We sell hand measuring tools to machine shops, tool rooms and inspection benches, and our customers keep asking for a digital caliper under our own label.
Please design a 150 mm digital caliper for series production.

1. It measures outside sizes and depths from 0 to 150 mm, and inside sizes from 10 to 150 mm. It shows 0.01 mm steps, in millimetres or inches, and can be zeroed anywhere. Error: 0.03 mm at most, tested to ISO 13385-1.
2. One zero setting serves all three ways of measuring, within 0.02 mm.
3. It spans a 70 mm round bar across its diameter. The shape of the jaws may make a 10 mm bore read at most 0.02 mm small. Depths are taken beside corners of 1 mm radius.
4. Measuring pushes go up to 10 N.
5. One hand works it, with fine control over the last tenths. It slides with 3 to 8 N and stays put when held upright. Locked finger-tight, it holds 20 N.
6. It survives a 100 N shove against either end of travel, and a 100 N squeeze on a part held 5 mm in from the jaw ends.
7. Measuring faces are 50 HRC or harder and don't rust from handling.
8. It is used indoors at 5 to 40 °C, with dust and oily fingers but no coolant.
9. It runs on a coin cell sold in shops, changed without tools, and lasts six months if left switched on.
10. With a flat cell, the user can still read a rough size to 1 mm and 1/16 inch.
11. Closed, it fits a case pocket of 270 x 85 x 18 mm. Mass: 220 g at most.
12. Volume is 50,000 a year, at a factory cost of 14 euros or less.

Our works and regular suppliers cover moulding, pressing, turning, die casting, forging, grinding, sheet metal, milling, heat treatment, plating, painting, printing, laser cutting and circuit board assembly. Standard components can be bought in.

## Design

**What the numbers ask for**

Three loads matter. A measuring push is 10 N. A squeeze is 100 N, 5 mm in from the jaw ends. A shove is 100 N against an end of travel. The first decides accuracy, the other two strength.

The length adds up quickly. The slider carries display, cell and fine feed, and the beam must be longer than slider plus travel. So every millimetre on the slider is also one on the beam.

**One steel beam with its jaws**

The beam and both fixed jaws are one piece of 420 stainless, hardened to 53 HRC. Riveted jaws would waste less plate, but each joint adds a squareness error. 304 resists rust but can't be hardened to 50 HRC.

The section is 16 x 3.5 mm. A 5 mm beam would be stiffer, but adds 1.5 x 16 x 230 mm³ of steel, or 43 g. That takes a 195 g caliper past 220 g.

The outside jaws reach 40 mm from the beam; a 70 mm bar needs 35. The squeeze acts 43 mm from the beam's centreline. Beside the fixed jaw, where the section modulus is about 104 mm³, it gives 4300/104 plus 3 MPa of pull, about 44 MPa. Hardened 420 carries that easily.

The inside jaws pass one behind the other, 0.1 mm apart, with knife lands of 0.15 mm. The outer corners of the lands are thus 0.4 mm apart, and a 10 mm bore reads 0.4²/(2 x 10) = 0.008 mm small.

**A slider without shake**

The slider is also hardened 420. Its channel wraps the beam's back and edges, and the lower edge is the datum. Screws bearing straight on the upper edge would be cheaper, but they mark it and leave either play or drag. Instead an arched phosphor bronze gib stands in a 1 mm gap. Two screws, 4 mm inside its ends, flatten it with 29 N mm, so each end presses with 29/4 = 7 N. Four such contacts, two on each edge, at a friction of 0.17 drag with about 5 N. The whole caliper weighs under 2 N, so the slider stays put.

Four lips reach 1.2 mm over the beam's front with 0.05 mm of play and keep it in the channel.

The locking screw presses the same gib. A torque of 0.15 N m on M2.5 gives 0.15/(0.2 x 0.0025) = 300 N, and two faces at 0.17 friction hold 102 N. A third of that torque still holds 34 N.

**Fine feed**

A 13.2 mm knurled roller sits in a hook on the slider. The thumb presses its coned discs on to the beam's edge and rolls it; it slips when the jaws meet the work. A rack and pinion would need teeth that collect dirt. At full opening the roller ends at 78.4 + 151 = 229.4 mm, so the beam ends at 230 mm and its end face stays free as the depth datum.

**Reading the position on microamperes**

An optical scale needs a lamp. At 1 mA, a 130 mAh cell is flat in 130 hours. Capacitive sensing needs only copper on two circuit boards, which also suits the cost. The scale strip lies in a 1.1 mm recess under a film with numerals and millimetre and 1/16 inch ticks, which serves when the cell is flat. Eight fingers span one 5.08 mm period, so 0.01 mm is 1/508 of a period.

The gap between the electrodes must stay constant. A board sliding on the beam would wear and add drag. The board therefore rests on six ground seats on the slider's rails, 0.15 mm above the beam's face. Its electrodes are 0.35 mm from the strip's, with 0.2 mm of air over the film.

**Cell, display and casing**

The cell is a CR1632. Beyond the display it would lengthen slider and beam; wholly under it, no one could change it without tools. Its edge reaches 2.9 mm in under the glass. It is tipped in from the right, and is covered by a sliding snap lid.

The housing is die-cast zinc, chrome plated. Milling one would take some minutes of machine time; at an assumed 0.6 euro a minute, six minutes cost a quarter of the target. Moulded ABS is lighter and cheaper still, but M1.6 threads strip in it. Zinc takes the threads directly, and the mass limit allows it.

**Depth rod and end stop**

A 3 x 1.5 mm stainless strip runs in a groove in the beam's back, screwed to the slider. Its holes there have 0.2 mm of room each way, so its tip can be set flush with the beam's end. The tip is cut to half width, which clears corner radii.

A glass-filled nylon stop bridges the rod. In a 100 N shove each of its two M1.6 screws bears 50 N on 1.3 x 1.2 mm of nylon, or 32 MPa. Glass-filled nylon stands even twice that, if one screw takes it all.

**Processes at 50,000 a year**

- Beam and slider: blanked oversize, milled, hardened, then ground only on guides, measuring faces and seats. Measuring faces end in reliefs for the wheel.
- Rod: blanked, tapped, hardened, ground at the tip.
- Gib and cell contacts: progressive dies, one thickness each.
- Housing: cast with draft and two slides. Frame, connector holder, lid, keys and stop: moulded.
- Roller: turned. Locking screw: turned and thread-rolled, flutes milled.
- Film, label, window and wipers: cut from sheet.
- Bought: display glass, elastomer connectors, switches, cell and small screws.

**Order of assembly**

Bond strip and film into the beam. Put the roller in its hook and run the slider on. Squeeze the gib flat into its gap, then set its screws and the locking screw. Push in the rod; with the jaws shut, and rod tip and beam end on a surface plate, tighten its screws. Build the reading unit in the upturned housing, set it on the slider and fix it with four screws from behind. Fit the end stop, cell, lid and rear label.

**Check against the brief**

1. Range: met, 151 mm of travel. Steps, units and zeroing: three keys are in place, but the chip is still to be chosen. Error of 0.03 mm: to be tested.
2. One zero for all: to be tested. It rests on grinding the inside edges and on setting the rod; the jaws aren't lapped as a pair.
3. 70 mm bar: met, 40 mm reach. 10 mm bore: met, 0.008 mm small, or about 0.014 mm with the slider leaning in its play. Corners: met, clear to 1.5 mm radius on the notched side.
4. 10 N push: to be tested on the outside jaws. The gib holds there, but with the part at the jaw tips and 150 mm of opening, the beam's bending makes it read about 0.017 mm small. On the inside jaws the longer lever overcomes the gib above about 6 N, and the slider rocks until the gib is flat, worth about 0.01 mm; this too is to be tested, and if the error passes 0.03 mm, the gib must be set with less bow. At full depth the rod buckles at 72 N with its tip seated, but at 72/4 x (150/176)² = 13 N if the tip skids, since 0.1 mm of play in the groove leaves it free back to its screws, 176 mm from the tip. A rod 1.2 mm thick would buckle there at 13 x (1.2/1.5)³ = 6.7 N. The bow of the 1.5 mm rod at 10 N is still to be tested. Its groove thins the beam under the scale to 0.8 mm.
5. Sliding: to be tested; the gib gives about 5 N by calculation, and the felt wipers add a little. Lock: met by calculation, 34 N or more. Fine control: to be tested.
6. Shove and squeeze: met by calculation, 32 MPa in the stop, where damp nylon stands about 100, and 44 MPa in the beam, which yields above 1,000.
7. Hardness: met on the jaws and the beam's end, 53 HRC. Missed on the rod's tip: it is hardened to 50, with no margin, so scatter takes some rods below the limit. It must be hardened to 53 like the beam. Rust: to be tested.
8. Environment: to be tested. Felt wipers sweep off loose dirt; nothing is sealed.
9. Tool-free change: met, the snap lid pulls off with about 8 N. Life: to be tested; 130 mAh at 20 µA is 6,500 hours, nine months, if the bought chip keeps to that current. Child safety: missed. The lid isn't child-proof, and a 3 V lithium cell excludes the common 1.5 V buttons. A child could swallow the cell, so the lid needs a catch that must be held in while the lid is slid off, still by hand; whether it fits beside the cell has to be worked out.
10. Flat-cell reading: met. The ticks give 1 mm and 1/16 inch, with longer ones at every 10 mm and half inch. Numerals are printed at every 10 mm and every inch; without them a size could only be counted out from zero. Each stands left of its tick, so the housing's edge uncovers it first.
11. Size: met, 243 x 77 x 15.6 mm. Mass: met, about 195 g.
12. Cost: not costed; parts and assembly must be added up against the 14 euros before release. The casting, mouldings, die-made springs and copper scale serve it.

The model below still has the plain snap lid. I won't release it before that is changed.

design.py (build123d, millimetres) builds the pieces and their assembly, and ends with product, the parts list, where each made piece names the folder of its shop programs. Its other words: bodies: what moves as one, the first standing still; joins: how the copies of a body hold; joints: a tree, each at 0 in the pose drawn; after: joints that move first; holds_by: the pair that keeps a setting, or hand, or load; stops: copies that meet at the end of a range; couples: gears, screws, belts and cables; order: each copy with the way it comes from, and how far; show: about six seconds of the product at work; comes_out: pulls right out; yearly: how many are made in a year; spec: the ratings, loads, sizes and flows of such a product; turn: leaves its place by turning. Part 1 of 2:

FILE: design.py
"""Digital caliper, 0 to 150 mm. The beam lies along x on its back, jaws to the left."""
from functools import cache
from math import cos, radians, sin, tan

from build123d import *


UP, DOWN = (Align.CENTER, Align.CENTER, Align.MIN), (Align.CENTER, Align.CENTER, Align.MAX)

# Beam: x = 0 on the fixed outside face, z = 0 on its back
OPENING, STROKE = 25.68, 151
BEAM_L, BEAM_W, BEAM_T, HEAD = 230, 16, 3.5, 13  # the roller stays behind the end face, which is the datum for depths
EDGE, EDGE_BREAK = BEAM_W / 2, 0.3
ROOT_R = 1.5  # the cutter's radius at the roots of the jaws
RELIEF, RELIEF_L = 0.5, 5.5  # run-out for the wheel beside each ground face
FACE_Y, TIP_Y = -17.5, -EDGE - 40  # the outside measuring faces
TIP_L, TIP_LAND, TIP_ANGLE = 11, 1, 15
KNIFE_X, KNIFE_Y, KNIFE_TIP, SHOULDER = -5, 19, 29, 13.5  # the inside measuring edges
KNIFE_BEVEL_Y, KNIFE_LAND, FIXED_ANGLE, MOVING_ANGLE = 16, 0.15, 40, 25
ROOT_NOTCH_D, ROOT_NOTCH_Y = 2, (13.2, 15)  # at the foot of the fixed inside jaw
RECESS_W, RECESS_D = 13, 1.1
GROOVE_W, GROOVE_D = 3.4, 1.6
BEAM_OUTLINE = [  # x, y and corner radius
    (-HEAD, SHOULDER, 0.5), (-HEAD, -13, 5), (-6.5, -42, 2), (-RELIEF, TIP_Y), (0, TIP_Y), (0, FACE_Y),
    (-RELIEF, FACE_Y + RELIEF), (-RELIEF, RELIEF - EDGE, ROOT_R), (RELIEF_L - RELIEF, RELIEF - EDGE), (RELIEF_L, -EDGE),
    (BEAM_L, -EDGE), (BEAM_L, EDGE), (RELIEF_L, EDGE), (RELIEF_L - RELIEF, EDGE - RELIEF), (0.3, EDGE - RELIEF, ROOT_R),
    (0.3, 15, 5), (-2, 26.5, 3), (KNIFE_X + RELIEF, KNIFE_TIP), (KNIFE_X, KNIFE_TIP), (KNIFE_X, KNIFE_Y),
    (KNIFE_X + RELIEF, KNIFE_Y - RELIEF), (KNIFE_X + RELIEF, SHOULDER)]

# Scale
SCALE_GAP, STRIP_T, COVER_T = 0.15, 0.8, 0.15
GLUE_T = 0.1  # takes up the laminate's tolerance: the strip is bonded under a platen that rests on the beam's lands
STRIP_Z = BEAM_T - RECESS_D + GLUE_T
SCALE_W = RECESS_W - 2 * SCALE_GAP
PERIOD, PHASES, FINGER_Y, PICKUP_Y = 5.08, 8, (-0.7, 2.3), (3.2, 5.5)  # the electrodes
INDEX = 0.5  # the zero tick lies under the housing's left wall when the jaws are shut
TICK_W, TICK_D, TICK_Y, INCH = 0.2, COVER_T / 2, 6, 25.4
TICKS = [(INDEX + k, -1, 4.2 if k % 10 == 0 else 3.2 if k % 5 == 0 else 2.2) for k in range(161)]  # x, side, length
TICKS += [(INDEX + k * INCH / 16, 1, 3.8 if k % 8 == 0 else 2.8 if k % 4 == 0 else 2) for k in range(101)]
NUMERALS = [(INDEX + k, -1, str(k)) for k in range(0, 151, 10)]  # x, side, digits
NUMERALS += [(INDEX + k * INCH, 1, str(k)) for k in range(7)]
DIGIT_AT, DIGIT_PITCH, FLAT_BAR, UPRIGHT_BAR = (-1, 2.4), 1.4, (0.7, TICK_W), (TICK_W, 0.9)
BARS = [(0, 1), (0.5, 0.5), (0.5, -0.5), (0, -1), (-0.5, -0.5), (-0.5, 0.5), (0, 0)]  # the middles of a digit's seven bars
DIGITS = ["012345", "12", "01346", "01236", "1256", "02356", "023456", "012", "0123456", "012356"]  # the bars that make 0 to 9

# Slider: x = 0 on the moving outside face, z = 0 on the channel's floor
SLIDER_L, BACK_T, RAIL_H = 59, 2, BEAM_T
CHANNEL_H = BEAM_T + 0.05  # up to the lips; the beam's broken edges clear what the wheel leaves in the corners
LIPS_X, LIP_Y, LIP_T = ((2.2, 6.8), (55.4, SLIDER_L)), (6.8, 10.5), 0.8  # at both ends of each rail a lip reaches over the beam's land
SEATS_X, SEAT_L = (14, 40, 51.5), 5  # on each rail three ground seats bear the board against the connectors and the cell's leaf
GIB_GAP, RAIL_X, JAW_STEP_Y, LOBE_Y = 1, 1, -14.5, -18
KNIFE_GAP = 0.1  # the inside jaws pass each other without touching, however the slider leans in its play
ROLLER_AT, ROLLER_D, NECK_D = (71.8, -14), 13.2, 4
FRONT_DISC, REAR_DISC, CONE_W, CONE_SLOPE = 3.2, 1.9, 1.5, 0.2
HOOK_X, HOOK_T, HOOK_R, HOOK_SLOT, HOOK_SLACK = 61, 2.8, 4.5, NECK_D + 0.1, 0.2
HOOK_END = ROLLER_AT[0] + HOOK_R
SLIDER_OUTLINE = [  # it reaches under the housing's wall all round except at the right end, and so is the floor of the reading unit
    (-HEAD, -4.5, 0.5), (INDEX, -4.5, ROOT_R), (INDEX, FACE_Y + RELIEF), (0, FACE_Y), (0, TIP_Y), (RELIEF, TIP_Y), (7.5, -42.5, 2),
    (15.6, -SHOULDER, ROOT_R), (38, -SHOULDER, 12), (45, LOBE_Y, 8), (HOOK_END, LOBE_Y, 4),
    (HOOK_END, -EDGE - 1, 2), (SLIDER_L, -EDGE - 1, ROOT_R), (SLIDER_L, SHOULDER, 1), (KNIFE_X - RELIEF, SHOULDER, ROOT_R),
    (KNIFE_X - RELIEF, KNIFE_Y - RELIEF), (KNIFE_X, KNIFE_Y), (KNIFE_X, KNIFE_TIP), (KNIFE_X - RELIEF, KNIFE_TIP),
    (-9, 25.5, 3), (-HEAD, 12, 5)]
SCREW_Z, LOCK_X = 1.6, 35
GIB_SCREW_D, GIB_SCREW_PITCH, GIB_SCREWS_X = 2, 0.4, (13, 51)
GIB_T, GIB_W, GIB_L, GIB_HOLE = 0.5, 3, 46, 1
GIB_BOW, GIB_FREE_R = 0.04, 100  # its rise as fitted, and the mean radius of its middle when free
GIB_X, GIB_SPAN = sum(GIB_SCREWS_X) / 2, GIB_SCREWS_X[1] - GIB_SCREWS_X[0]
KNOB_D, KNOB_L, KNOB_Y, KNOB_CHAMFER = 7.5, 6.5, 16, 0.6
FLUTES, FLUTE_D, FLUTE_DEPTH = 14, 1.5, 0.4
FLUTE_CIRCLE = KNOB_D / 2 - FLUTE_DEPTH + FLUTE_D / 2
KNURLS, KNURL_W, KNURL_DEPTH = 48, 0.3, 0.15  # on the roller
LOCK_D, LOCK_PITCH, LOCK_L, LOCK_THREAD = 2.5, 0.45, KNOB_Y - EDGE - GIB_T, 6.7
SMALL_D, SMALL_CORE, SMALL_CLEAR, SMALL_SINK = 1.6, 1.25, 1.8, 3.6  # M1.6, countersunk to ISO 15065
CASE_SCREWS = [(9, 11.3), (9, -11.3), (46, 11.3), (55.5, -13.2)]
BOARD_SCREWS = [(26, 11.3), (26, -11.3)]
POCKET_W, POCKET_D = 3.6, 1.5  # for the heads of the board screws, in the rails and in the housing's rim
ROD_W, ROD_T, ROD_NOTCH = 3, 1.5, 5
ROD_SCREWS, ROD_CLEAR, ROD_POCKET_D, ROD_X = [(44, 0), (54, 0)], 2, 1.1, 41
STOP_X, STOP_W, STOP_T = SLIDER_L + STROKE, 14, 1.2  # narrow enough for the roller to pass
STOP_SCREWS, NOTCH_D = [(BEAM_L - 3.6, side * RECESS_W / 2) for side in (1, -1)], 2
LUG_X, LUG_Y, LUG_PLAY = BEAM_L - 2, 5.5, 0.1  # the stop's two lugs fill the corners of the beam, just below its faces
LABEL_T = 0.2
LABEL_OUTLINE = [(3, 13.1, 1), (3, -13.1, 1), (39, -13.1, 10), (45, -17, 5), (58, -17, 1), (58, 13.1, 1)]

# Reading unit: x as on the slider, z = 0 on the board's underside
STAND = 0.15  # the housing stands on the slider's rails; the board lies on their seats, this far above them and clear of the beam
CASE_W, CASE_H, END_X, END_R, CASE_EDGE_R = 28, 9.5, 62.5, 50, 1.1
BEZEL_W, BEZEL_H, SHOULDER_R = 20, 0.4, 5
THUMB_X, THUMB_Y, THUMB_H = (38, 48), -20.5, 4.2
RIB_PITCH, RIB_D, RIBS = 1.8, 1, 8
WALL, CEILING, OUT_DRAFT, IN_DRAFT, MOULD_DRAFT = 1.4, 7.8, 1.5, 2, 0.75
WINDOW_X, WINDOW_W, WINDOW_T, WINDOW_Z, BAR = (3, 49), 17, 0.8, 8.5, 1.2
VIEW_L, VIEW_W = 42.4, 12.4
DISPLAY_X, WINDOW_L = sum(WINDOW_X) / 2, WINDOW_X[1] - WINDOW_X[0]
LID_X, LID_W = WINDOW_X[1] + BAR, 18.8
BAY_W, CHEEK_X, ARM_T, GUSSET, BARB = 21.8, 52.4, 1.2, 1.5, 0.6  # barb and cheek meet at 45 degrees: the lid pulls off with about 8 N
ARM_TAPER, ARM_TAPER_X = 0.3, CHEEK_X + 4  # each arm thins toward its nose, so that it passes the carrier's wall when bent
RAMP_Y, RAMP_H, RAMP_ANGLE = 2.5, 1.2, 25  # the ribs under the lid ride over the cell
NAIL_NOTCH = (1, 7, 0.6)  # at the seam, for a nail behind the lid's nose
PLAY = 0.15
RIM = (WINDOW_L - 2 * PLAY, WINDOW_W - 2 * PLAY, 0.9)
PANE = (RIM[0] - 0.2, RIM[1] - 0.2, 0.9)
BOSS_D, BOSS_L, TAP_DEPTH, DRILL_DEPTH = 3.6, 4.8, 5.3, 6
ZERO_KEY_AT, ZERO_KEY_R, CROWN_R, SLEEVE_Z = (47.2, -10.3), 2.5, 2.9, 3.6
SIDE_KEYS_X, SIDE_KEY_L, SIDE_KEY_W, SIDE_KEY_Z, SIDE_KEY_PROUD = (19.5, 32.5), 6, 1.8, 2.3, 0.2
DISH, DISH_D = 1, 0.5  # a shallow dish round each lets a fingertip press it
FLANGE_T, FLANGE, KEY_TRAVEL, KEY_LASH = 1, 0.5, 0.2, 0.2  # the lash keeps a key off its switch at any tolerance
KEY_SEAT_Y = WALL - CASE_W / 2 + (SIDE_KEY_Z + SIDE_KEY_W / 2) * tan(radians(IN_DRAFT))
ZERO_KEY_Z, SIDE_KEY_Y = SLEEVE_Z - KEY_LASH, KEY_SEAT_Y + KEY_LASH
SWITCH, TOP_PLUNGER, SIDE_PLUNGER = (3, 2.5, 1.2), 0.4, 0.7  # switches of the B3U-1000P and B3U-3000P sizes
TOP_SWITCH_AT = (ZERO_KEY_AT[0], ZERO_KEY_AT[1] - 1.1)
SIDE_SWITCH_Y = SIDE_KEY_Y + FLANGE_T + SIDE_PLUNGER + SWITCH[1] / 2
BOARD_T, BOARD_X, BOARD_Y = 0.8, (2.2, 58.8), 12.3
FOOT_X = SLIDER_L + 0.3  # the housing's two feet, which close its right end over the beam's lands
CARRIER_X, CARRIER_W, CARRIER_WALL = (2.4, 49.2), 18.4, 1.1
CARRIER_Z = BOARD_T + 0.1  # the connectors hold the carrier up against the ceiling, clear of a thick board
GLASS_L, GLASS_W, GLASS_T, GLASS_TOP = 44.2, 15.8, 0.7, 7.2
ZEBRA_X, ZEBRA_L, ZEBRA_T = 27, 39, 1
GLASS_X, CARRIER_L, ZEBRA_Y = sum(CARRIER_X) / 2, CARRIER_X[1] - CARRIER_X[0], (GLASS_W - ZEBRA_T) / 2
HOLDER_W, HOLDER_H, HOLDER_WALL, HOLDER_NOTCH = GLASS_W - 2 * ZEBRA_T - 0.1, GLASS_TOP - 2 * GLASS_T - CARRIER_Z, 1.15, 3.4
HOLDER_GATE_Y = 4  # a notch in the carrier leaves room for its vestige
SILL_H = FRONT_DISC + 0.2  # the lid passes over the roller
CELL_D, CELL_H, CELL_X, CELL_Z, CELL_VOLTS = 16, 3.2, 53, 2.1, 3  # IEC 60086 size CR1632, the largest
CELL_TILT, ARCH_W, ARCH_Z = 5.5, 15, 5.75  # it is tipped in through an arch in the carrier, and lies partly under the glass
BRIDGE_X = CELL_X - CELL_D / 2 - 1.5 - GLASS_X  # the holder's last cross wall, from its middle
LEAF_W, LEAF_FOOT, MINUS_T, PLUS_T = 3, 3.2, 0.15, 0.12
MINUS_FREE, PLUS_FREE = 6.5, 7  # degrees that each leaf stands into the cell's place: 0.8 N on the smallest cell
MINUS_X, MINUS_L, PLUS_L, PLUS_LEAN, LIP_L, MINUS_LIP, PLUS_LIP = 51.6, 5.6, 3.9, 6, 1.4, 15, 30
MINUS_CREST = (MINUS_L, CELL_Z - BOARD_T - MINUS_T + 0.02)
PLUS_CREST = (-PLUS_L * sin(radians(PLUS_LEAN)), PLUS_L * cos(radians(PLUS_LEAN)))
MINUS_PATH = [(-LEAF_FOOT, 0), (0, 0), MINUS_CREST, (MINUS_CREST[0] + LIP_L * cos(radians(MINUS_LIP)), MINUS_CREST[1] - LIP_L * sin(radians(MINUS_LIP)))]
PLUS_PATH = [(-LEAF_FOOT, 0), (0, 0), PLUS_CREST, (PLUS_CREST[0] + LIP_L * sin(radians(PLUS_LIP)), PLUS_CREST[1] + LIP_L * cos(radians(PLUS_LIP)))]
PLUS_Y = CELL_D / 2 - PLUS_CREST[0] + PLUS_T - 0.04
WIPER, WIPER_SEAT, WIPERS_X = (1.5, 12.6, 1.3), CARRIER_Z, (1.3, 60)  # squeezed by 0.2 on the scale


def outline(corners):
    """A face through corners (x, y) or (x, y, radius), for use in a sketch."""
    with BuildSketch(mode=Mode.PRIVATE) as face:
        Polygon(*[c[:2] for c in corners], align=None)
        for x, y, *radius in corners:
            if radius:
                fillet(face.vertices().sort_by_distance((x, y, 0))[0], radius[0])
    return face.sketch


def bevel(x, z, angle, side, up, y0, y1):
    """The wedge that a wheel takes off a jaw from y0 to y1. It starts on the edge (x, z) and runs toward side, up or down."""
    run = 6
    with BuildPart(mode=Mode.PRIVATE) as wedge:
        with BuildSketch(Plane.XZ.offset(-y0)):
            top = z + up * run * tan(radians(angle))
            Polygon((x, z), (x + side * run, top), (x, top), align=None)
        extrude(amount=y1 - y0, dir=(0, 1, 0))
    return wedge.part


def screw_slots(screws, width):
    """Slots that run outward from screws which stand too near an edge for holes."""
    with BuildSketch(mode=Mode.PRIVATE) as slots:
        with Locations(*[(x, y + (1 if y > 0 else -1)) for x, y in screws]):
            SlotCenterToCenter(2, width, rotation=90)
    return slots.sketch


def beam_corners(play=0):
    """The two corners of the beam's end that are cut away for the lugs of the end stop."""
    with BuildSketch(mode=Mode.PRIVATE) as corners:
        add(outline([(LUG_X + play, LUG_Y + play, ROOT_NOTCH_D / 2), (BEAM_L - play, LUG_Y + play), (BEAM_L - play, EDGE), (LUG_X + play, EDGE)]))
        mirror(about=Plane.XZ)
    return corners.sketch


def make_beam():
    with BuildPart() as beam:
        with BuildSketch():
            add(outline(BEAM_OUTLINE))
        extrude(amount=BEAM_T)
        chamfer(beam.edges().filter_by(lambda e: e.length > STROKE), EDGE_BREAK)
        with BuildSketch():
            with Locations((KNIFE_X, sum(ROOT_NOTCH_Y) / 2)):
                SlotCenterToCenter(ROOT_NOTCH_Y[1] - ROOT_NOTCH_Y[0], ROOT_NOTCH_D, rotation=90)
        extrude(amount=BEAM_T, mode=Mode.SUBTRACT)
        with Locations((0, 0, BEAM_T)):
            Box(3 * BEAM_L, RECESS_W, RECESS_D, align=DOWN, mode=Mode.SUBTRACT)
        Box(3 * BEAM_L, GROOVE_W, GROOVE_D, align=UP, mode=Mode.SUBTRACT)
        for up in (1, -1):
            add(bevel(0, (BEAM_T + up * TIP_LAND) / 2, TIP_ANGLE, -1, up, TIP_Y, TIP_Y + TIP_L), mode=Mode.SUBTRACT)
        add(bevel(KNIFE_X, KNIFE_LAND, FIXED_ANGLE, 1, 1, KNIFE_BEVEL_Y, KNIFE_TIP), mode=Mode.SUBTRACT)
        extrude(beam_corners(), amount=BEAM_T, mode=Mode.SUBTRACT)
        with Locations(*STOP_SCREWS):
            Hole(SMALL_D / 2)
    return beam.part


def make_slider():
    with BuildPart() as slider:
        with BuildSketch(Plane.XY.offset(-BACK_T)):
            add(outline(SLIDER_OUTLINE))
        extrude(amount=BACK_T + RAIL_H)
        with BuildSketch(Plane.XY.offset(RAIL_H)):  # the lips
            for x0, x1 in LIPS_X:
                with Locations((x0, LIP_Y[0])):
                    Rectangle(x1 - x0, LIP_Y[1] - LIP_Y[0], align=Align.MIN)
            mirror(about=Plane.XZ)
        extrude(amount=CHANNEL_H + LIP_T - RAIL_H)
        with BuildSketch(Plane.XY.offset(RAIL_H)):  # the board's seats
            with Locations(*[(x, 0) for x in SEATS_X]):
                Rectangle(SEAT_L, 2 * LIP_Y[1])
            with Locations((0, GIB_GAP / 2)):
                Rectangle(2 * SLIDER_L, BEAM_W + GIB_GAP, mode=Mode.SUBTRACT)
        extrude(amount=STAND)
        with BuildSketch():  # the channel, and the step on which the inside jaw passes behind the fixed one
            with Locations((SLIDER_L / 2, GIB_GAP / 2)):
                Rectangle(SLIDER_L + 2, BEAM_W + GIB_GAP)
            with Locations((RAIL_X, -EDGE)):
                Rectangle(2 * HEAD, 2 * KNIFE_TIP, align=(Align.MAX, Align.MIN))
        extrude(amount=CHANNEL_H, mode=Mode.SUBTRACT)
        with Locations((RAIL_X, EDGE)):  # beyond the beam's edge the step lies lower
            Box(2 * HEAD, KNIFE_TIP, KNIFE_GAP, align=(Align.MAX, Align.MIN, Align.MAX), mode=Mode.SUBTRACT)
        with Locations((0, JAW_STEP_Y)):  # the outside jaw is as thick as the beam
            Box(SLIDER_L, -TIP_Y, BACK_T, align=(Align.CENTER, Align.MAX, Align.MAX), mode=Mode.SUBTRACT)
        for up in (1, -1):
            add(bevel(0, (BEAM_T + up * TIP_LAND) / 2, TIP_ANGLE, 1, up, TIP_Y, TIP_Y + TIP_L), mode=Mode.SUBTRACT)
            with Locations((HOOK_X, ROLLER_AT[1], BEAM_T / 2 + up * (HOOK_T + RAIL_H) / 2)):
                Box(2 * ROLLER_D, ROLLER_D, RAIL_H, align=(Align.MIN, Align.CENTER, Align.CENTER), mode=Mode.SUBTRACT)
        add(bevel(KNIFE_X, -KNIFE_GAP - KNIFE_LAND, MOVING_ANGLE, -1, -1, KNIFE_BEVEL_Y, KNIFE_TIP), mode=Mode.SUBTRACT)
        with BuildSketch():  # the hook opens toward the beam, which keeps the roller in
            with Locations((ROLLER_AT[0], ROLLER_AT[1] - HOOK_SLACK + HOOK_R)):
                SlotCenterToCenter(2 * HOOK_R, HOOK_SLOT, rotation=90)
        extrude(amount=RAIL_H, mode=Mode.SUBTRACT)
        with Locations(*[(x, y, RAIL_H) for x, y in BOARD_SCREWS]):
            Cylinder(POCKET_W / 2, POCKET_D, align=DOWN, mode=Mode.SUBTRACT)
        with Locations(*[Location((x, y, -BACK_T), (180, 0, 0)) for x, y in CASE_SCREWS]):
            CounterSinkHole(SMALL_CLEAR / 2, SMALL_SINK / 2, counter_sink_angle=90)
        with Locations(*[Location((x, y, -BACK_T), (180, 0, 0)) for x, y in ROD_SCREWS]):
            CounterBoreHole(ROD_CLEAR / 2, POCKET_W / 2, ROD_POCKET_D)
        for x, d in [(LOCK_X, LOCK_D), *[(x, GIB_SCREW_D) for x in GIB_SCREWS_X]]:
            with Locations((x, EDGE, SCREW_Z)):
                Cylinder(d / 2, SHOULDER, rotation=(-90, 0, 0), align=UP, mode=Mode.SUBTRACT)
    return slider.part


def make_gib():
    """The screws, 4 mm inside the ends, press it flat:
    that takes 29 N mm (230 MPa), or 7 N at each end, for a drag of about 5 N. Under a hard squeeze they back it solidly."""
    with BuildPart() as gib:
        with BuildSketch(Plane.XZ):
            with BuildLine():
                ThreePointArc((-GIB_L / 2, GIB_BOW), (0, 0), (GIB_L / 2, GIB_BOW))
                offset(amount=GIB_T, side=Side.LEFT)
            make_face()
        extrude(amount=GIB_W / 2, both=True)
        with GridLocations(GIB_SPAN, 0, 2, 1):
            Hole(GIB_HOLE / 2)
    return gib.part


def make_locking_screw():
    with BuildPart() as screw:
        Cylinder(KNOB_D / 2, KNOB_L, align=UP)
        chamfer(screw.edges().filter_by(GeomType.CIRCLE), KNOB_CHAMFER)
        with PolarLocations(FLUTE_CIRCLE, FLUTES, start_angle=180 / FLUTES):
            Cylinder(FLUTE_D / 2, KNOB_L, align=UP, mode=Mode.SUBTRACT)
        Cylinder(LOCK_D / 2, LOCK_L, align=DOWN)
        chamfer(screw.edges().sort_by(Axis.Z)[0], 0.3)
    return screw.part


def roller_profile():
    """Radius and height round the roller. The coned inner faces wedge on the broken corners of the beam's edge."""
    rim, touch = ROLLER_D / 2, EDGE_BREAK - EDGE - ROLLER_AT[1]
    mouth, root = (rim - touch) * CONE_SLOPE, (rim - CONE_W - touch) * CONE_SLOPE
    top = BEAM_T + FRONT_DISC
    return [(0, -REAR_DISC), (rim - 0.3, -REAR_DISC), (rim, 0.3 - REAR_DISC), (rim, -mouth), (rim - CONE_W, -root),
            (NECK_D / 2, -root), (NECK_D / 2, BEAM_T + root), (rim - CONE_W, BEAM_T + root), (rim, BEAM_T + mouth),
            (rim, top - 0.4), (rim - 0.4, top), (0, top)]

def make_thumb_roller():
    with BuildPart() as roller:
        with BuildSketch(Plane.XZ):
            Polygon(*roller_profile(), align=None)
        revolve(axis=Axis.Z)
        with PolarLocations(ROLLER_D / 2, KNURLS, start_angle=180 / KNURLS):
            Box(2 * KNURL_DEPTH, KNURL_W, 2 * ROLLER_D, mode=Mode.SUBTRACT)
    return roller.part


ROD_OUTLINE = [(ROD_X, -ROD_W / 2), (BEAM_L, -ROD_W / 2), (BEAM_L, 0), (BEAM_L - ROD_NOTCH, 0, 0.6),
               (BEAM_L - ROD_NOTCH, ROD_W / 2), (ROD_X, ROD_W / 2)]


def make_depth_rod():
    """Its screws have 0.2 of room each way in the slider. They are tightened with the rod in its groove, the jaws shut,
    and its tip and the beam's end on a surface plate."""
    with BuildPart() as rod:
        extrude(outline(ROD_OUTLINE), amount=ROD_T)
        with Locations(*ROD_SCREWS):
            Hole(SMALL_D / 2)
    return rod.part

def make_end_stop():
    """Bridges the depth rod and stops the slider."""
    x, end = STOP_SCREWS[0][0], BEAM_L - LUG_PLAY
    half = [(STOP_X, STOP_W / 2, 1), (x, STOP_W / 2), (x, EDGE), (end, EDGE)]
    with BuildPart() as stop:
        with BuildSketch(Plane.XY.offset(-STOP_T)):
            add(outline([(u, -v, *r) for u, v, *r in half] + half[::-1]))
            add(screw_slots(STOP_SCREWS, SMALL_CLEAR), mode=Mode.SUBTRACT)
        extrude(amount=STOP_T)
        extrude(beam_corners(LUG_PLAY), amount=BEAM_T - LUG_PLAY, dir=(0, 0, 1), taper=MOULD_DRAFT)
        with Locations((BEAM_L, 0, BEAM_T - RECESS_D)):
            Box(STOP_W, RECESS_W, RECESS_D, align=UP, mode=Mode.SUBTRACT)
    return stop.part


def scale_face():
    """The outline of strip and cover, notched for the tips of the stop screws."""
    with BuildSketch(mode=Mode.PRIVATE) as face:
        with Locations(((BEAM_L - HEAD) / 2, 0)):
            Rectangle(BEAM_L + HEAD - 2 * SCALE_GAP, SCALE_W)
        with Locations(*STOP_SCREWS):
            Circle(NOTCH_D / 2, mode=Mode.SUBTRACT)
    return face.sketch


def make_scale_strip():
    with BuildPart() as strip:
        extrude(scale_face(), amount=STRIP_T)
    return strip.part


def numeral_bars():
    """Each numeral stands left of its tick, so that the housing's edge uncovers it first."""
    bars = []
    for x, side, digits in NUMERALS:
        for place, digit in enumerate(digits[::-1]):
            for u, v in [BARS[int(k)] for k in DIGITS[int(digit)]]:
                at = Pos(x + DIGIT_AT[0] - place * DIGIT_PITCH + u, side * DIGIT_AT[1] + v)
                bars.append(at * Face.make_rect(*(UPRIGHT_BAR if u else FLAT_BAR)))
    return bars


def make_scale_cover():
    with BuildPart() as cover:
        extrude(scale_face(), amount=COVER_T)
        with BuildSketch(Plane.XY.offset(COVER_T)):
            add([Pos(x, side * (TICK_Y - length / 2)) * Face.make_rect(TICK_W, length) for x, side, length in TICKS] + numeral_bars())
        extrude(amount=-TICK_D, mode=Mode.SUBTRACT)
    return cover.part


def make_label():
    with BuildPart() as label:
        extrude(outline(LABEL_OUTLINE), amount=LABEL_T)
    return label.part


def end_disc(inset=0):
    """The disc whose rim is the bulged right end of the reading unit."""
    return Pos(END_X - END_R, 0) * Face(Wire.make_circle(END_R - inset)).rotate(Axis.Z, 180)


def case_plan(inset=0):
    side, thumb = CASE_W / 2 - inset, THUMB_Y + inset
    with BuildSketch(mode=Mode.PRIVATE) as plan:
        add(outline([(INDEX + inset, side), (INDEX + inset, -side), (THUMB_X[0] + inset / 4, -side, 12 + inset),
                     (THUMB_X[1] + inset / 4, thumb, 9 - inset), (END_X + 1, thumb), (END_X + 1, side)]))
        add(end_disc(inset), mode=Mode.INTERSECT)
        corners = plan.vertices().filter_by(lambda v: v.X < INDEX + inset + 1 or v.X > CELL_X)
        fillet(corners, 0.8 if inset else 1.5)
    return plan.sketch


@cache
def case_body():
    """The housing's outer form: a flat top, round shoulders, and a hollow sweep down to the thumb rest."""
    top, flat = CASE_H - BEZEL_H, BEZEL_W / 2
    with BuildPart(mode=Mode.PRIVATE) as body:
        extrude(case_plan(), amount=CASE_H, taper=OUT_DRAFT)
        with BuildSketch(Plane.YZ):
            with BuildLine():
                far = JernArc((flat, top), (1, 0), SHOULDER_R, -60)
                near = JernArc((-flat, top), (-1, 0), SHOULDER_R, 45)
                hollow = TangentArc(near @ 1, (THUMB_Y - 1, THUMB_H), tangent=near % 1)
                Line((-flat, top), (flat, top))
                Polyline(far @ 1, ((far @ 1).X, 0), (THUMB_Y - 1, 0), hollow @ 1)
            make_face()
        extrude(amount=END_X + 1, mode=Mode.INTERSECT)
        walls = body.faces().filter_by(lambda f: abs(f.normal_at().Z) < 0.1)
        crest = [e for f in walls for e in f.edges() if e.bounding_box().min.Z > 1]
        fillet(crest, CASE_EDGE_R)
        with BuildSketch(Plane.XY.offset(CEILING)):
            with Locations((WINDOW_X[0] - 1, 0)):
                RectangleRounded(LID_X + 2 - WINDOW_X[0], BEZEL_W, 1.6, align=(Align.MIN, Align.CENTER))
        extrude(amount=CASE_H - CEILING)
        chamfer(body.faces().sort_by(Axis.Z)[-1].edges(), 0.3)
    return body.part


def half_round(radius, back=0):
    """The zero key's section, flat toward the display, grown by back on that side."""
    with BuildSketch(mode=Mode.PRIVATE) as face:
        Circle(radius)
        with Locations((0, back)):
            Rectangle(3 * radius, 2 * radius, align=(Align.CENTER, Align.MAX), mode=Mode.INTERSECT)
        fillet(face.vertices().group_by(Axis.Y)[-1], 0.4)
    return face.sketch


def bay(length, floor=0):
    """The way in for the lid, between the cheeks."""
    with BuildPart(mode=Mode.PRIVATE) as way:
        with BuildSketch(Plane.YZ.offset(CHEEK_X + 2)):
            with Locations((0, CEILING)):
                Trapezoid(BAY_W + 2 * (CEILING - floor) * tan(radians(IN_DRAFT)), CEILING - floor, 90 - IN_DRAFT, align=(Align.CENTER, Align.MAX))
        extrude(amount=length)
    return way.part


@cache
def case_room():
    """The hollow in the housing, open below and toward the lid."""
    cheek, floor_y = BAY_W / 2, LOBE_Y + 0.8
    with BuildPart(mode=Mode.PRIVATE) as room:
        extrude(case_plan(WALL), amount=CEILING, taper=IN_DRAFT)
        with BuildSketch(Plane.YZ):
            Polygon((13, 0), (13, 6.5), (11.4, CEILING), (-11.4, CEILING), (floor_y + 0.2, 3.4), (floor_y, 0), align=None)
        extrude(amount=END_X, mode=Mode.INTERSECT)
        with BuildSketch():
            with Locations(*CASE_SCREWS[:3]):
                Circle(BOSS_D / 2)
        extrude(amount=CEILING, taper=-IN_DRAFT, mode=Mode.SUBTRACT)
        with BuildSketch(Plane.XY.offset(CEILING)):  # the cheeks that the lid's barbs catch behind
            Polygon((CHEEK_X + BARB - PLAY, cheek), (END_X, cheek), (END_X, cheek + 4.3), (CHEEK_X - 0.25, cheek + 4.3),
                    (CHEEK_X - 0.25, cheek + BARB - PLAY + 0.25), align=None)
            mirror(about=Plane.XZ)
        extrude(amount=CEILING, dir=(0, 0, -1), taper=IN_DRAFT, mode=Mode.SUBTRACT)
        with BuildSketch(Plane.XY.offset(BOARD_T)):  # the bosses that the board is screwed to, long enough to bear on its lands
            with Locations(*BOARD_SCREWS):
                SlotOverall(BOSS_L, BOSS_D)
        extrude(amount=CEILING - BOARD_T, taper=-IN_DRAFT, mode=Mode.SUBTRACT)
        with BuildSketch():  # the rim is hollowed under them, so that the screws' heads bear on the board alone
            with Locations(*BOARD_SCREWS):
                Circle(POCKET_W / 2)
        extrude(amount=BOARD_T, taper=IN_DRAFT)
        with BuildSketch(Plane.XY.offset(SLEEVE_Z)):
            with Locations(ZERO_KEY_AT):
                add(half_round(ZERO_KEY_R + 1.1, 0.9))
        extrude(amount=CEILING - SLEEVE_Z, taper=-IN_DRAFT, mode=Mode.SUBTRACT)
        add(bay(10))
        with BuildSketch():  # the feet
            with Locations(*[(FOOT_X + 4, side * (RECESS_W / 2 + 4)) for side in (1, -1)]):
                RectangleRounded(8, 8, 0.3)
        extrude(amount=CEILING, taper=-IN_DRAFT, mode=Mode.SUBTRACT)
        with Locations((INDEX, 0)):
            Box(2 * WALL + 1, RECESS_W, WIPER_SEAT, align=UP)
    return room.part


def side_key_holes(length=2 * WALL):
    with BuildPart(mode=Mode.PRIVATE) as holes:
        with BuildSketch(Plane.XZ.offset(-KEY_SEAT_Y - 0.2)):
            with Locations(*[(x, SIDE_KEY_Z) for x in SIDE_KEYS_X]):
                SlotOverall(SIDE_KEY_L + 2 * PLAY, SIDE_KEY_W + 2 * PLAY)
        extrude(amount=length)
        with BuildSketch(Plane.XZ.offset(CASE_W / 2 - DISH_D)):
            with Locations(*[(x, SIDE_KEY_Z) for x in SIDE_KEYS_X]):
                SlotOverall(SIDE_KEY_L + 2 * DISH, SIDE_KEY_W + 2 * DISH)
        extrude(amount=length)
    return holes.part


def make_housing(tapped=True):
    rim = case_plan().edges().filter_by(lambda e: e.center().Y < -CASE_W / 2 - 2 and e.center().X < CELL_X)
    rim = Wire(rim)
    with BuildPart() as housing:
        add(case_body())
        add([case_room(), bay(10, SILL_H)], mode=Mode.SUBTRACT)
        with BuildSketch():  # it stands on the rails, and bridges the whole channel, clear of the root of the fixed inside jaw
            add(housing.faces().group_by(Axis.Z)[0])
            with Locations((0, GIB_GAP / 2)):
                Rectangle(3 * END_X, BEAM_W + GIB_GAP + 2 * PLAY, mode=Mode.SUBTRACT)
        extrude(amount=STAND, dir=(0, 0, -1))
        with BuildSketch(Plane.XY.offset(CEILING)):
            with Locations((DISPLAY_X, 0)):
                RectangleRounded(WINDOW_L, WINDOW_W, 1)
            with Locations((LID_X, 0)):
                Rectangle(LID_W, LID_W, align=(Align.MIN, Align.CENTER))
        extrude(amount=CASE_H, mode=Mode.SUBTRACT)
        with Locations((LID_X, 0, CASE_H)):
            Box(*NAIL_NOTCH, align=DOWN, mode=Mode.SUBTRACT)
        with BuildSketch(Plane.XY.offset(SLEEVE_Z)):
            with Locations(ZERO_KEY_AT):
                add(half_round(ZERO_KEY_R + PLAY, PLAY))
        extrude(amount=CASE_H, taper=-MOULD_DRAFT, mode=Mode.SUBTRACT)
        add(side_key_holes(), mode=Mode.SUBTRACT)
        start = 0 if (rim @ 0).X > (rim @ 1).X else 1
        with Locations(*[rim @ abs(start - (0.4 + k * RIB_PITCH) / rim.length) - Vector(0, 0.1, STAND) for k in range(RIBS)]):
            Cone(RIB_D / 2, RIB_D / 2 + 0.4, CASE_H, align=UP, mode=Mode.SUBTRACT)
        if tapped:
            with Locations(*[(x, y, -STAND) for x, y in CASE_SCREWS + BOARD_SCREWS]):
                Cylinder(SMALL_D / 2, TAP_DEPTH, align=UP, mode=Mode.SUBTRACT)
                Cylinder(SMALL_CORE / 2, DRILL_DEPTH, align=UP, mode=Mode.SUBTRACT)
    return housing.part


def make_carrier():
    """The black frame of the display. It also forms the cell's pocket, whose floor carries the right wiper."""
    near, far, start, end, tongue = -CARRIER_W / 2, PLUS_Y + 2, CARRIER_X[1] - 0.8, FOOT_X - 0.5, RECESS_W / 2 - 0.3
    with BuildPart() as carrier:
        with BuildSketch(Plane.XY.offset(CARRIER_Z)):
            add(outline([(start, near), (end, near), (end, -tongue), (END_X, -tongue), (END_X, tongue), (end, tongue), (end, far), (start, far)]))
            add(end_disc(0.1), mode=Mode.INTERSECT)
        extrude(amount=SILL_H - CARRIER_Z)
        with BuildSketch(Plane.XY.offset(CELL_Z - 0.1)):  # the pocket; its sides run on straight, where the cell slides in
            with Locations((CELL_X, 0)):
                Circle(CELL_D / 2 + PLAY)
                Rectangle(CELL_D, CELL_D + 2 * PLAY, align=(Align.MIN, Align.CENTER))
        extrude(amount=SILL_H, mode=Mode.SUBTRACT)
        with BuildSketch(Plane.XY.offset(CARRIER_Z)):  # the plus leaf presses the cell against the near wall
            with Locations((start, near)):
                Rectangle(end - start, -near - CELL_D / 2, align=(Align.MIN, Align.MIN))
        extrude(amount=ARCH_Z - CARRIER_Z, taper=MOULD_DRAFT)
        with BuildSketch(Plane.XY.offset(CARRIER_Z)):
            with Locations((GLASS_X, 0)):
                RectangleRounded(CARRIER_L, CARRIER_W, 1)
        extrude(amount=CEILING - CARRIER_Z, taper=MOULD_DRAFT)
        with BuildSketch(Plane.XY.offset(CEILING)):
            with Locations((DISPLAY_X, 0)):
                RectangleRounded(*RIM)
        extrude(amount=WINDOW_Z - CEILING)
        add(carrier_room(), mode=Mode.SUBTRACT)
        with BuildSketch():  # the floor ends short of the arch, and has slots for both leaves
            with Locations((CARRIER_X[1], 0)):
                Rectangle(0.5, ARCH_W, align=(Align.MIN, Align.CENTER))
            with Locations((MINUS_X - 0.2, 0)):
                Rectangle(MINUS_PATH[-1][0] + 0.5, LEAF_W + 0.6, align=(Align.MIN, Align.CENTER))
            with Locations((CELL_X, PLUS_Y + 0.7)):
                Rectangle(LEAF_W + 0.6, 2, align=(Align.CENTER, Align.MAX))
        extrude(amount=SILL_H, mode=Mode.SUBTRACT)
        with BuildSketch(Plane.XY.offset(GLASS_TOP)):
            with Locations((DISPLAY_X, 0)):
                RectangleRounded(VIEW_L, VIEW_W, 0.6)
        extrude(amount=WINDOW_Z, mode=Mode.SUBTRACT)
    return carrier.part


def carrier_room():
    """The pocket for the glass, the arch for the cell, notches for the side switches and the holder's gate,
    and seats that hold the feet of the cell contacts down."""
    with BuildPart(mode=Mode.PRIVATE) as room:
        with BuildSketch(Plane.XY.offset(CARRIER_Z)):
            with Locations((GLASS_X, 0)):
                Rectangle(CARRIER_L - 2 * CARRIER_WALL, CARRIER_W - 2 * CARRIER_WALL)
        extrude(amount=GLASS_TOP - CARRIER_Z, taper=MOULD_DRAFT)
        with BuildSketch(Plane.XY.offset(ARCH_Z)):
            with Locations((CARRIER_X[1], 0)):
                Rectangle(3 * CARRIER_WALL, ARCH_W, align=(Align.MAX, Align.CENTER))
        extrude(amount=ARCH_Z - CARRIER_Z, dir=(0, 0, -1), taper=-3.5)
        with Locations(*[(x, -CARRIER_W / 2, BOARD_T) for x in SIDE_KEYS_X], (CARRIER_X[0], HOLDER_GATE_Y, BOARD_T)):
            Box(5, 4, 1.6, align=UP)
        for x, y, thickness in ((MINUS_X - LEAF_FOOT / 2, 0, MINUS_T), (CELL_X, PLUS_Y - LEAF_FOOT / 2, PLUS_T)):
            with Locations((x, y, BOARD_T)):
                Box(LEAF_W + 0.6, LEAF_W + 0.6, thickness, align=UP)
    return room.part


def holder_notch():
    """The room under the holder's bridge for the crystal and its capacitors."""
    with BuildPart(mode=Mode.PRIVATE) as notch:
        with BuildSketch():
            with Locations((BRIDGE_X, 0)):
                Rectangle(3 * HOLDER_WALL, HOLDER_W - 2 * HOLDER_WALL)
        extrude(amount=HOLDER_NOTCH, taper=3)
    return notch.part


def make_connector_holder():
    """A frame under the glass, forked round the cell. With the carrier's walls it makes a close slot for each connector"""
    with BuildPart() as holder:
        with BuildSketch():
            Rectangle(GLASS_L, GLASS_W + 0.1)
            with Locations((ZEBRA_X - GLASS_X, 0)):
                Rectangle(ZEBRA_L + 0.3, 2 * GLASS_W, mode=Mode.SUBTRACT)
            Rectangle(GLASS_L, HOLDER_W)
        extrude(amount=HOLDER_H, taper=0.6)
        with BuildSketch():
            for left, right in ((HOLDER_WALL - GLASS_L / 2, -HOLDER_WALL / 2), (HOLDER_WALL / 2, BRIDGE_X - HOLDER_WALL / 2), (BRIDGE_X + HOLDER_WALL / 2, GLASS_L)):
                with Locations((left, 0)):
                    RectangleRounded(right - left, HOLDER_W - 2 * HOLDER_WALL, 0.5, align=(Align.MIN, Align.CENTER))
        extrude(amount=HOLDER_H, taper=-0.6, mode=Mode.SUBTRACT)
        with Locations((CELL_X - GLASS_X, 0)):
            Cone(CELL_D / 2 + 0.4, CELL_D / 2 + 0.5, HOLDER_H, align=UP, mode=Mode.SUBTRACT)
        add(holder_notch(), mode=Mode.SUBTRACT)
    return holder.part


def make_window():
    with BuildPart() as window:
        with BuildSketch():
            RectangleRounded(*PANE)
        extrude(amount=WINDOW_T)
    return window.part


def make_battery_lid():
    """Slides in from the right. Two arms run under the housing's top and snap behind its cheeks."""
    lean, arm, depth = CEILING * tan(radians(OUT_DRAFT)), BAY_W / 2 - PLAY, CEILING - SILL_H - PLAY
    inner, root, nose, cell = arm - ARM_T, END_X - 1.6, LID_X + PLAY, CELL_Z + CELL_H
    with BuildPart() as lid:
        with BuildSketch(Plane.XY.offset(CEILING)):
            with Locations((nose, 0)):
                Rectangle(LID_W, LID_W - 2 * PLAY, align=(Align.MIN, Align.CENTER))
            add(end_disc(lean), mode=Mode.INTERSECT)
        extrude(amount=CASE_H - CEILING)
        fillet(lid.edges().filter_by(GeomType.CIRCLE).sort_by(Axis.Z)[-1], CASE_EDGE_R)
        chamfer(lid.faces().sort_by(Axis.Z)[-1].edges().filter_by(GeomType.LINE), 0.2)
        with BuildSketch(Plane.XY.offset(CEILING)):  # end wall
            with Locations((CELL_X, 0)):
                Rectangle(LID_W, 2 * arm, align=(Align.MIN, Align.CENTER))
            add(end_disc(lean), mode=Mode.INTERSECT)
            add(end_disc(lean + 1.1), mode=Mode.SUBTRACT)
        extrude(amount=-depth, taper=0.5)
        with BuildSketch(Plane.XY.offset(CEILING - depth)):  # its tongue closes the gap between the housing's feet
            add(lid.faces().sort_by(Axis.Z)[0].moved(Pos(0, 0, depth - CEILING)))
            Rectangle(3 * END_X, RECESS_W - 4 * PLAY, mode=Mode.INTERSECT)
        extrude(amount=CEILING - depth - CELL_Z, dir=(0, 0, -1), taper=0.5)
        with BuildSketch(Plane.XY.offset(CEILING)):
            Polygon((CHEEK_X - 1.2, inner + ARM_TAPER), (ARM_TAPER_X, inner), (root - GUSSET, inner), (root, inner - GUSSET), (root, arm),
                    (CHEEK_X + BARB, arm), (CHEEK_X, arm + BARB), (CHEEK_X - 0.25, arm + BARB), (CHEEK_X - 1.2, arm), align=None)
            mirror(about=Plane.XZ)
        extrude(amount=depth, dir=(0, 0, -1), taper=0.5)
        with BuildSketch(Plane.XZ.offset(RAMP_Y), Plane.XZ.offset(-RAMP_Y)):  # ribs that press the cell down on its contact
            Polygon((nose, CEILING), (nose, cell + RAMP_H), (nose + RAMP_H / tan(radians(RAMP_ANGLE)), cell), (root - 1, cell), (root - 1, CEILING), align=None)
        extrude(amount=ARM_T / 2, both=True)
    return lid.part


def make_zero_key():
    """It stands above the bezel by its travel. Its crown falls away toward the thumb rest, so a thumb that slides the jaw passes over it."""
    height = CASE_H - ZERO_KEY_Z + KEY_TRAVEL
    with BuildPart() as key:
        extrude(half_round(ZERO_KEY_R), amount=height + 1, taper=0.5)
        with BuildSketch(Plane.YZ):
            SlotOverall(2 * height, 2 * CROWN_R, rotation=90)
        extrude(amount=CROWN_R, both=True, mode=Mode.INTERSECT)
        extrude(half_round(ZERO_KEY_R + FLANGE + PLAY, FLANGE + PLAY), amount=-FLANGE_T)
    return key.part


def make_side_key():
    """It is all but flush with the wall when pressed."""
    with BuildPart() as key:
        with BuildSketch():
            SlotOverall(SIDE_KEY_L, SIDE_KEY_W)
        extrude(amount=SIDE_KEY_Y + CASE_W / 2 - SIDE_KEY_Z * tan(radians(OUT_DRAFT)) + SIDE_KEY_PROUD)
        fillet(key.faces().sort_by(Axis.Z)[-1].edges(), 0.3)
        with BuildSketch():
            SlotOverall(SIDE_KEY_L + 3 * FLANGE, SIDE_KEY_W + 1.6 * FLANGE)
        extrude(amount=-FLANGE_T)
    return key.part

def board_face():
    """Its four corners are cut away for the slider's lips, and its edges notched for bosses and screws."""
    (left, right), bay, neck, cheek = BOARD_X, BAY_W / 2 - 0.4, LIP_Y[0] - 0.3, CHEEK_X - 0.5
    first, last, (x, y), r = LIPS_X[0][1] + 0.3, LIPS_X[1][0] - 0.3, CASE_SCREWS[0], BOSS_D / 2 + 0.4
    start = [(left, neck, 0.5), (first, neck, 1), (first, y - r, 0.5), (x + r, y - r, 2), (x + r, BOARD_Y, 0.5)]
    end = [(cheek, bay, 0.8), (last, bay, 0.5), (last, neck, 1), (right, neck, 0.5)]
    near = [*start, (41.5, BOARD_Y, 1), (43.5, 14, 1), (cheek, 14, 1), *end]
    with BuildSketch(mode=Mode.PRIVATE) as face:
        add(outline([(u, -v, radius) for u, v, radius in near] + [*start, (cheek, BOARD_Y, 0.8), *end][::-1]))
        with Locations((CASE_SCREWS[2][0], CASE_SCREWS[2][1] + 1)):
            SlotCenterToCenter(2, 2 * r, rotation=90, mode=Mode.SUBTRACT)
        add(screw_slots(BOARD_SCREWS, SMALL_CLEAR), mode=Mode.SUBTRACT)
    return face.sketch


def make_main_board():
    with BuildPart() as board:
        extrude(board_face(), amount=BOARD_T)
    return board.part


def leaf(path, thickness):
    """A contact strip whose underside follows path in the XZ plane."""
    with BuildPart(mode=Mode.PRIVATE) as strip:
        with BuildSketch(Plane.XZ):
            with BuildLine():
                FilletPolyline(*path, radius=7 * thickness)
                offset(amount=thickness, side=Side.LEFT)
            make_face()
        extrude(amount=LEAF_W / 2, both=True)
    return strip.part


def make_minus_contact():
    return leaf(MINUS_PATH, MINUS_T)


def make_plus_contact():
    return leaf(PLUS_PATH, PLUS_T)


def make_wiper():
    with BuildPart() as wiper:
        Box(*WIPER, align=DOWN)
    return wiper.part


# Bought parts
def make_display():
    with BuildPart() as glass:
        Box(GLASS_L, GLASS_W, GLASS_T, align=DOWN)
        Box(GLASS_L, HOLDER_W, 2 * GLASS_T, align=DOWN)
    return glass.part


def make_connector():
    """The far strip carries the signals; the near one only supports the glass."""
    with BuildPart() as strip:
        Box(ZEBRA_L, ZEBRA_T, GLASS_TOP - GLASS_T - BOARD_T, align=UP)  # as fitted, squeezed by an eighth from 6.5
    return strip.part

def make_cell():
    with BuildPart() as cell:
        Cylinder(6.5, CELL_H, align=UP)  # the minus cap
        with Locations((0, 0, 0.3)):
            Cylinder(CELL_D / 2, CELL_H - 0.3, align=UP)
        fillet(cell.edges().filter_by(GeomType.CIRCLE).group_by(SortBy.RADIUS)[-1], 0.3)
    return cell.part


def make_top_plunger():
    with BuildPart() as plunger:
        Box(1.3, 1.3, TOP_PLUNGER + 0.6, align=DOWN)
    return plunger.part


def make_side_plunger():
    with BuildPart() as plunger:
        Box(1.7, 0.6, SIDE_PLUNGER + 1, align=DOWN)
    return plunger.part


def make_top_switch():
    with BuildPart() as switch:
        Box(*SWITCH, align=UP)
        with Locations((0, 0, SWITCH[2])):
            Box(1.36, 1.36, 0.6 + KEY_TRAVEL, align=DOWN, mode=Mode.SUBTRACT)
    return switch.part


def make_side_switch():
    with BuildPart() as switch:
        Box(*SWITCH, align=UP)
        with Locations(Location((0, -SWITCH[1] / 2, 0.7), (90, 0, 0))):
            Box(1.76, 0.66, 1 + KEY_TRAVEL, align=DOWN, mode=Mode.SUBTRACT)
    return switch.part


def make_pan_screw(length, head_d=3.2, head_h=1.3):
    with BuildPart() as screw:
        Cylinder(head_d / 2, head_h, align=UP)
        fillet(screw.edges().sort_by(Axis.Z)[-1], 0.6)
        Cylinder(SMALL_D / 2, length, align=DOWN)
        with Locations((0, 0, head_h), Location((0, 0, head_h), (0, 0, 90))):
            Box(1.6, 0.4, 0.6 * head_h, align=DOWN, mode=Mode.SUBTRACT)
    return screw.part


def make_sunk_screw(length):
    with BuildPart() as screw:
        Cone(SMALL_D / 2, SMALL_SINK / 2, (SMALL_SINK - SMALL_D) / 2, align=DOWN)
        Cylinder(1.5, length, align=DOWN, mode=Mode.INTERSECT)
        Cylinder(SMALL_D / 2, length, align=DOWN)
        with Locations((0, 0, 0), Location((0, 0, 0), (0, 0, 90))):
            Box(1.5, 0.4, 0.6, align=DOWN, mode=Mode.SUBTRACT)
    return screw.part


def make_gib_screw():
    with BuildPart() as screw:
        Cylinder(GIB_SCREW_D / 2, 3.1, align=UP)
        Cone(0.1, GIB_SCREW_D / 2, 0.9, align=DOWN)
        with Locations((0, 0, 3.1)):
            Box(GIB_SCREW_D, 0.3, 0.7, align=DOWN, mode=Mode.SUBTRACT)
    return screw.part


def make_rod_screw():
    with BuildPart() as screw:
        Cylinder(1.6, 1, align=UP)
        fillet(screw.edges().sort_by(Axis.Z)[-1], 0.5)
        Cylinder(SMALL_D / 2, 2, align=DOWN)
        with Locations((0, 0, 1)):
            Box(3.2, 0.4, 0.4, align=DOWN, mode=Mode.SUBTRACT)
    return screw.part


BEAM_Z = LABEL_T + BACK_T
UNIT_Z = BEAM_Z + RAIL_H + STAND
ON_BEAM, ON_SLIDER, IN_UNIT = Pos(0, 0, BEAM_Z), Pos(OPENING, 0, BEAM_Z), Pos(OPENING, 0, UNIT_Z)
FROM_BELOW, FROM_FAR, FROM_NEAR = Rot(180, 0, 0), Rot(-90, 0, 0), Rot(90, 0, 0)

if __name__ == "__main__":
    pan_screw, case_screw, gib_screw, rod_screw = make_pan_screw(4), make_sunk_screw(10), make_gib_screw(), make_rod_screw()
    side_key, side_plunger, switch, connector, wiper = make_side_key(), make_side_plunger(), make_side_switch(), make_connector(), make_wiper()
    stop_screw, gib_y = make_pan_screw(4.5, 2.8, 0.8), EDGE + GIB_BOW + GIB_T
    gib_screw_y = gib_y - GIB_BOW * (GIB_SPAN / GIB_L) ** 2 + (GIB_SCREW_D - GIB_HOLE) / 2
    assembly = Compound(children=[
        ON_BEAM * make_beam(),  # Beam-1
        ON_BEAM * Pos(0, 0, STRIP_Z) * make_scale_strip(),  # Scale strip-1
        ON_BEAM * Pos(0, 0, STRIP_Z + STRIP_T) * make_scale_cover(),  # Scale cover-1
        ON_BEAM * make_end_stop(),  # End stop-1
        *[ON_BEAM * Pos(x, y, -STOP_T) * FROM_BELOW * stop_screw for x, y in STOP_SCREWS],  # Stop screw
        ON_SLIDER * make_slider(),  # Slider-1
        ON_SLIDER * make_depth_rod(),  # Depth rod-1
        *[ON_SLIDER * Pos(x, y, ROD_POCKET_D - BACK_T) * FROM_BELOW * rod_screw for x, y in ROD_SCREWS],  # Rod screw
        ON_SLIDER * Pos(GIB_X, gib_y, SCREW_Z) * FROM_NEAR * make_gib(),  # Gib-1
        *[ON_SLIDER * Pos(x, gib_screw_y, SCREW_Z) * FROM_FAR * gib_screw for x in GIB_SCREWS_X],  # Gib screw
        ON_SLIDER * Pos(LOCK_X, KNOB_Y, SCREW_Z) * FROM_FAR * make_locking_screw(),  # Locking screw-1
        ON_SLIDER * Pos(*ROLLER_AT) * make_thumb_roller(),  # Thumb roller-1
        *[ON_SLIDER * Pos(x, y, -BACK_T) * FROM_BELOW * case_screw for x, y in CASE_SCREWS],  # Housing screw
        Pos(OPENING, 0, 0) * make_label(),  # Label-1
        IN_UNIT * make_housing(),  # Housing-1
        IN_UNIT * make_carrier(),  # Carrier-1
        IN_UNIT * Pos(DISPLAY_X, 0, WINDOW_Z) * make_window(),  # Window-1
        IN_UNIT * Pos(GLASS_X, 0, GLASS_TOP) * make_display(),  # Display-1
        IN_UNIT * Pos(GLASS_X, 0, BOARD_T) * make_connector_holder(),  # Connector holder-1
        *[IN_UNIT * Pos(ZEBRA_X, y, BOARD_T) * connector for y in (ZEBRA_Y, -ZEBRA_Y)],  # Connector
        IN_UNIT * make_main_board(),  # Main board-1
        *[IN_UNIT * Pos(x, y, 0) * FROM_BELOW * pan_screw for x, y in BOARD_SCREWS],  # Board screw
        IN_UNIT * Pos(MINUS_X, 0, BOARD_T) * make_minus_contact(),  # Minus contact-1
        IN_UNIT * Pos(CELL_X, PLUS_Y, BOARD_T) * Rot(0, 0, 90) * make_plus_contact(),  # Plus contact-1
        IN_UNIT * Pos(CELL_X, 0, CELL_Z) * make_cell(),  # Cell-1
        IN_UNIT * make_battery_lid(),  # Battery lid-1
        IN_UNIT * Pos(*TOP_SWITCH_AT, BOARD_T) * make_top_switch(),  # Top switch-1
        IN_UNIT * Pos(*TOP_SWITCH_AT, ZERO_KEY_Z - FLANGE_T) * make_top_plunger(),  # Top plunger-1
        IN_UNIT * Pos(*ZERO_KEY_AT, ZERO_KEY_Z) * make_zero_key(),  # Zero key-1
        *[IN_UNIT * Pos(x, SIDE_SWITCH_Y, BOARD_T) * switch for x in SIDE_KEYS_X],  # Side switch
        *[IN_UNIT * Pos(x, SIDE_KEY_Y + FLANGE_T, BOARD_T + 0.7) * FROM_NEAR * side_plunger for x in SIDE_KEYS_X],  # Side plunger
        *[IN_UNIT * Pos(x, SIDE_KEY_Y, SIDE_KEY_Z) * FROM_NEAR * side_key for x in SIDE_KEYS_X],  # Side key
        *[IN_UNIT * Pos(x, 0, WIPER_SEAT) * wiper for x in WIPERS_X],  # Wiper
    ])


def made(folder, material, finish, **more):
    return {"folder": folder, "material": material, "finish": finish, **more}


def thread(d, pitch, start, end):
    return [{"male": True, "d": d, "pitch": pitch, "from": [0, 0, start], "to": [0, 0, end]}]


def copies(name, count):
    return [f"{name}-{k + 1}" for k in range(count)]


def key_joint(name, x, y, z, axis):
    return {"name": name, "type": "slide", "on": "slider", "moves": name, "at": [OPENING + x, y, UNIT_Z + z], "axis": axis,
            "range": [0, KEY_TRAVEL], "holds_by": "hand"}  # the switch's own dome returns it


ABOVE, BELOW, RIGHT, FAR = [0, 0, 1], [0, 0, -1], [1, 0, 0], [0, 1, 0]
TOP_SWITCH, SIDE_SWITCH = "tactile switch 3 x 2.5, top push, 3 N, 12 V 50 mA", "tactile switch 3 x 2.5, side push, 1.5 N, 12 V 50 mA"
product = {
    "name": "Digital caliper 150 mm",
    "yearly": 50000,
    "pieces": {
        "Beam": made("beam", "stainless steel 420", "stainless steel"),
        "Slider": made("slider", "stainless steel 420", "stainless steel"),
        "Scale strip": made("scale_strip", "FR4", "green plastic"),
        "Scale cover": made("scale_cover", "PET", "#cfd1d8 plastic"),
        "End stop": made("end_stop", "PA6-GF30", "black plastic"),
        "Depth rod": made("depth_rod", "stainless steel 420", "stainless steel"),
        "Gib": made("gib", "phosphor bronze", "bronze", flexible=True),
        "Locking screw": made("locking_screw", "stainless steel 304", "stainless steel", threads=thread(LOCK_D, LOCK_PITCH, LOCK_THREAD - LOCK_L, -LOCK_L)),
        "Thumb roller": made("thumb_roller", "stainless steel 303", "stainless steel"),
        "Label": made("label", "PET", "#cfd1d8 plastic"),
        "Housing": made("housing", "zinc", "chrome"),
        "Carrier": made("carrier", "ABS", "black plastic"),
        "Connector holder": made("connector_holder", "ABS", "black plastic"),
        "Window": made("window", "PC", "clear"),
        "Battery lid": made("battery_lid", "ABS", "#c4c6cf plastic"),
        "Zero key": made("zero_key", "ABS", "#d4d5da plastic"),
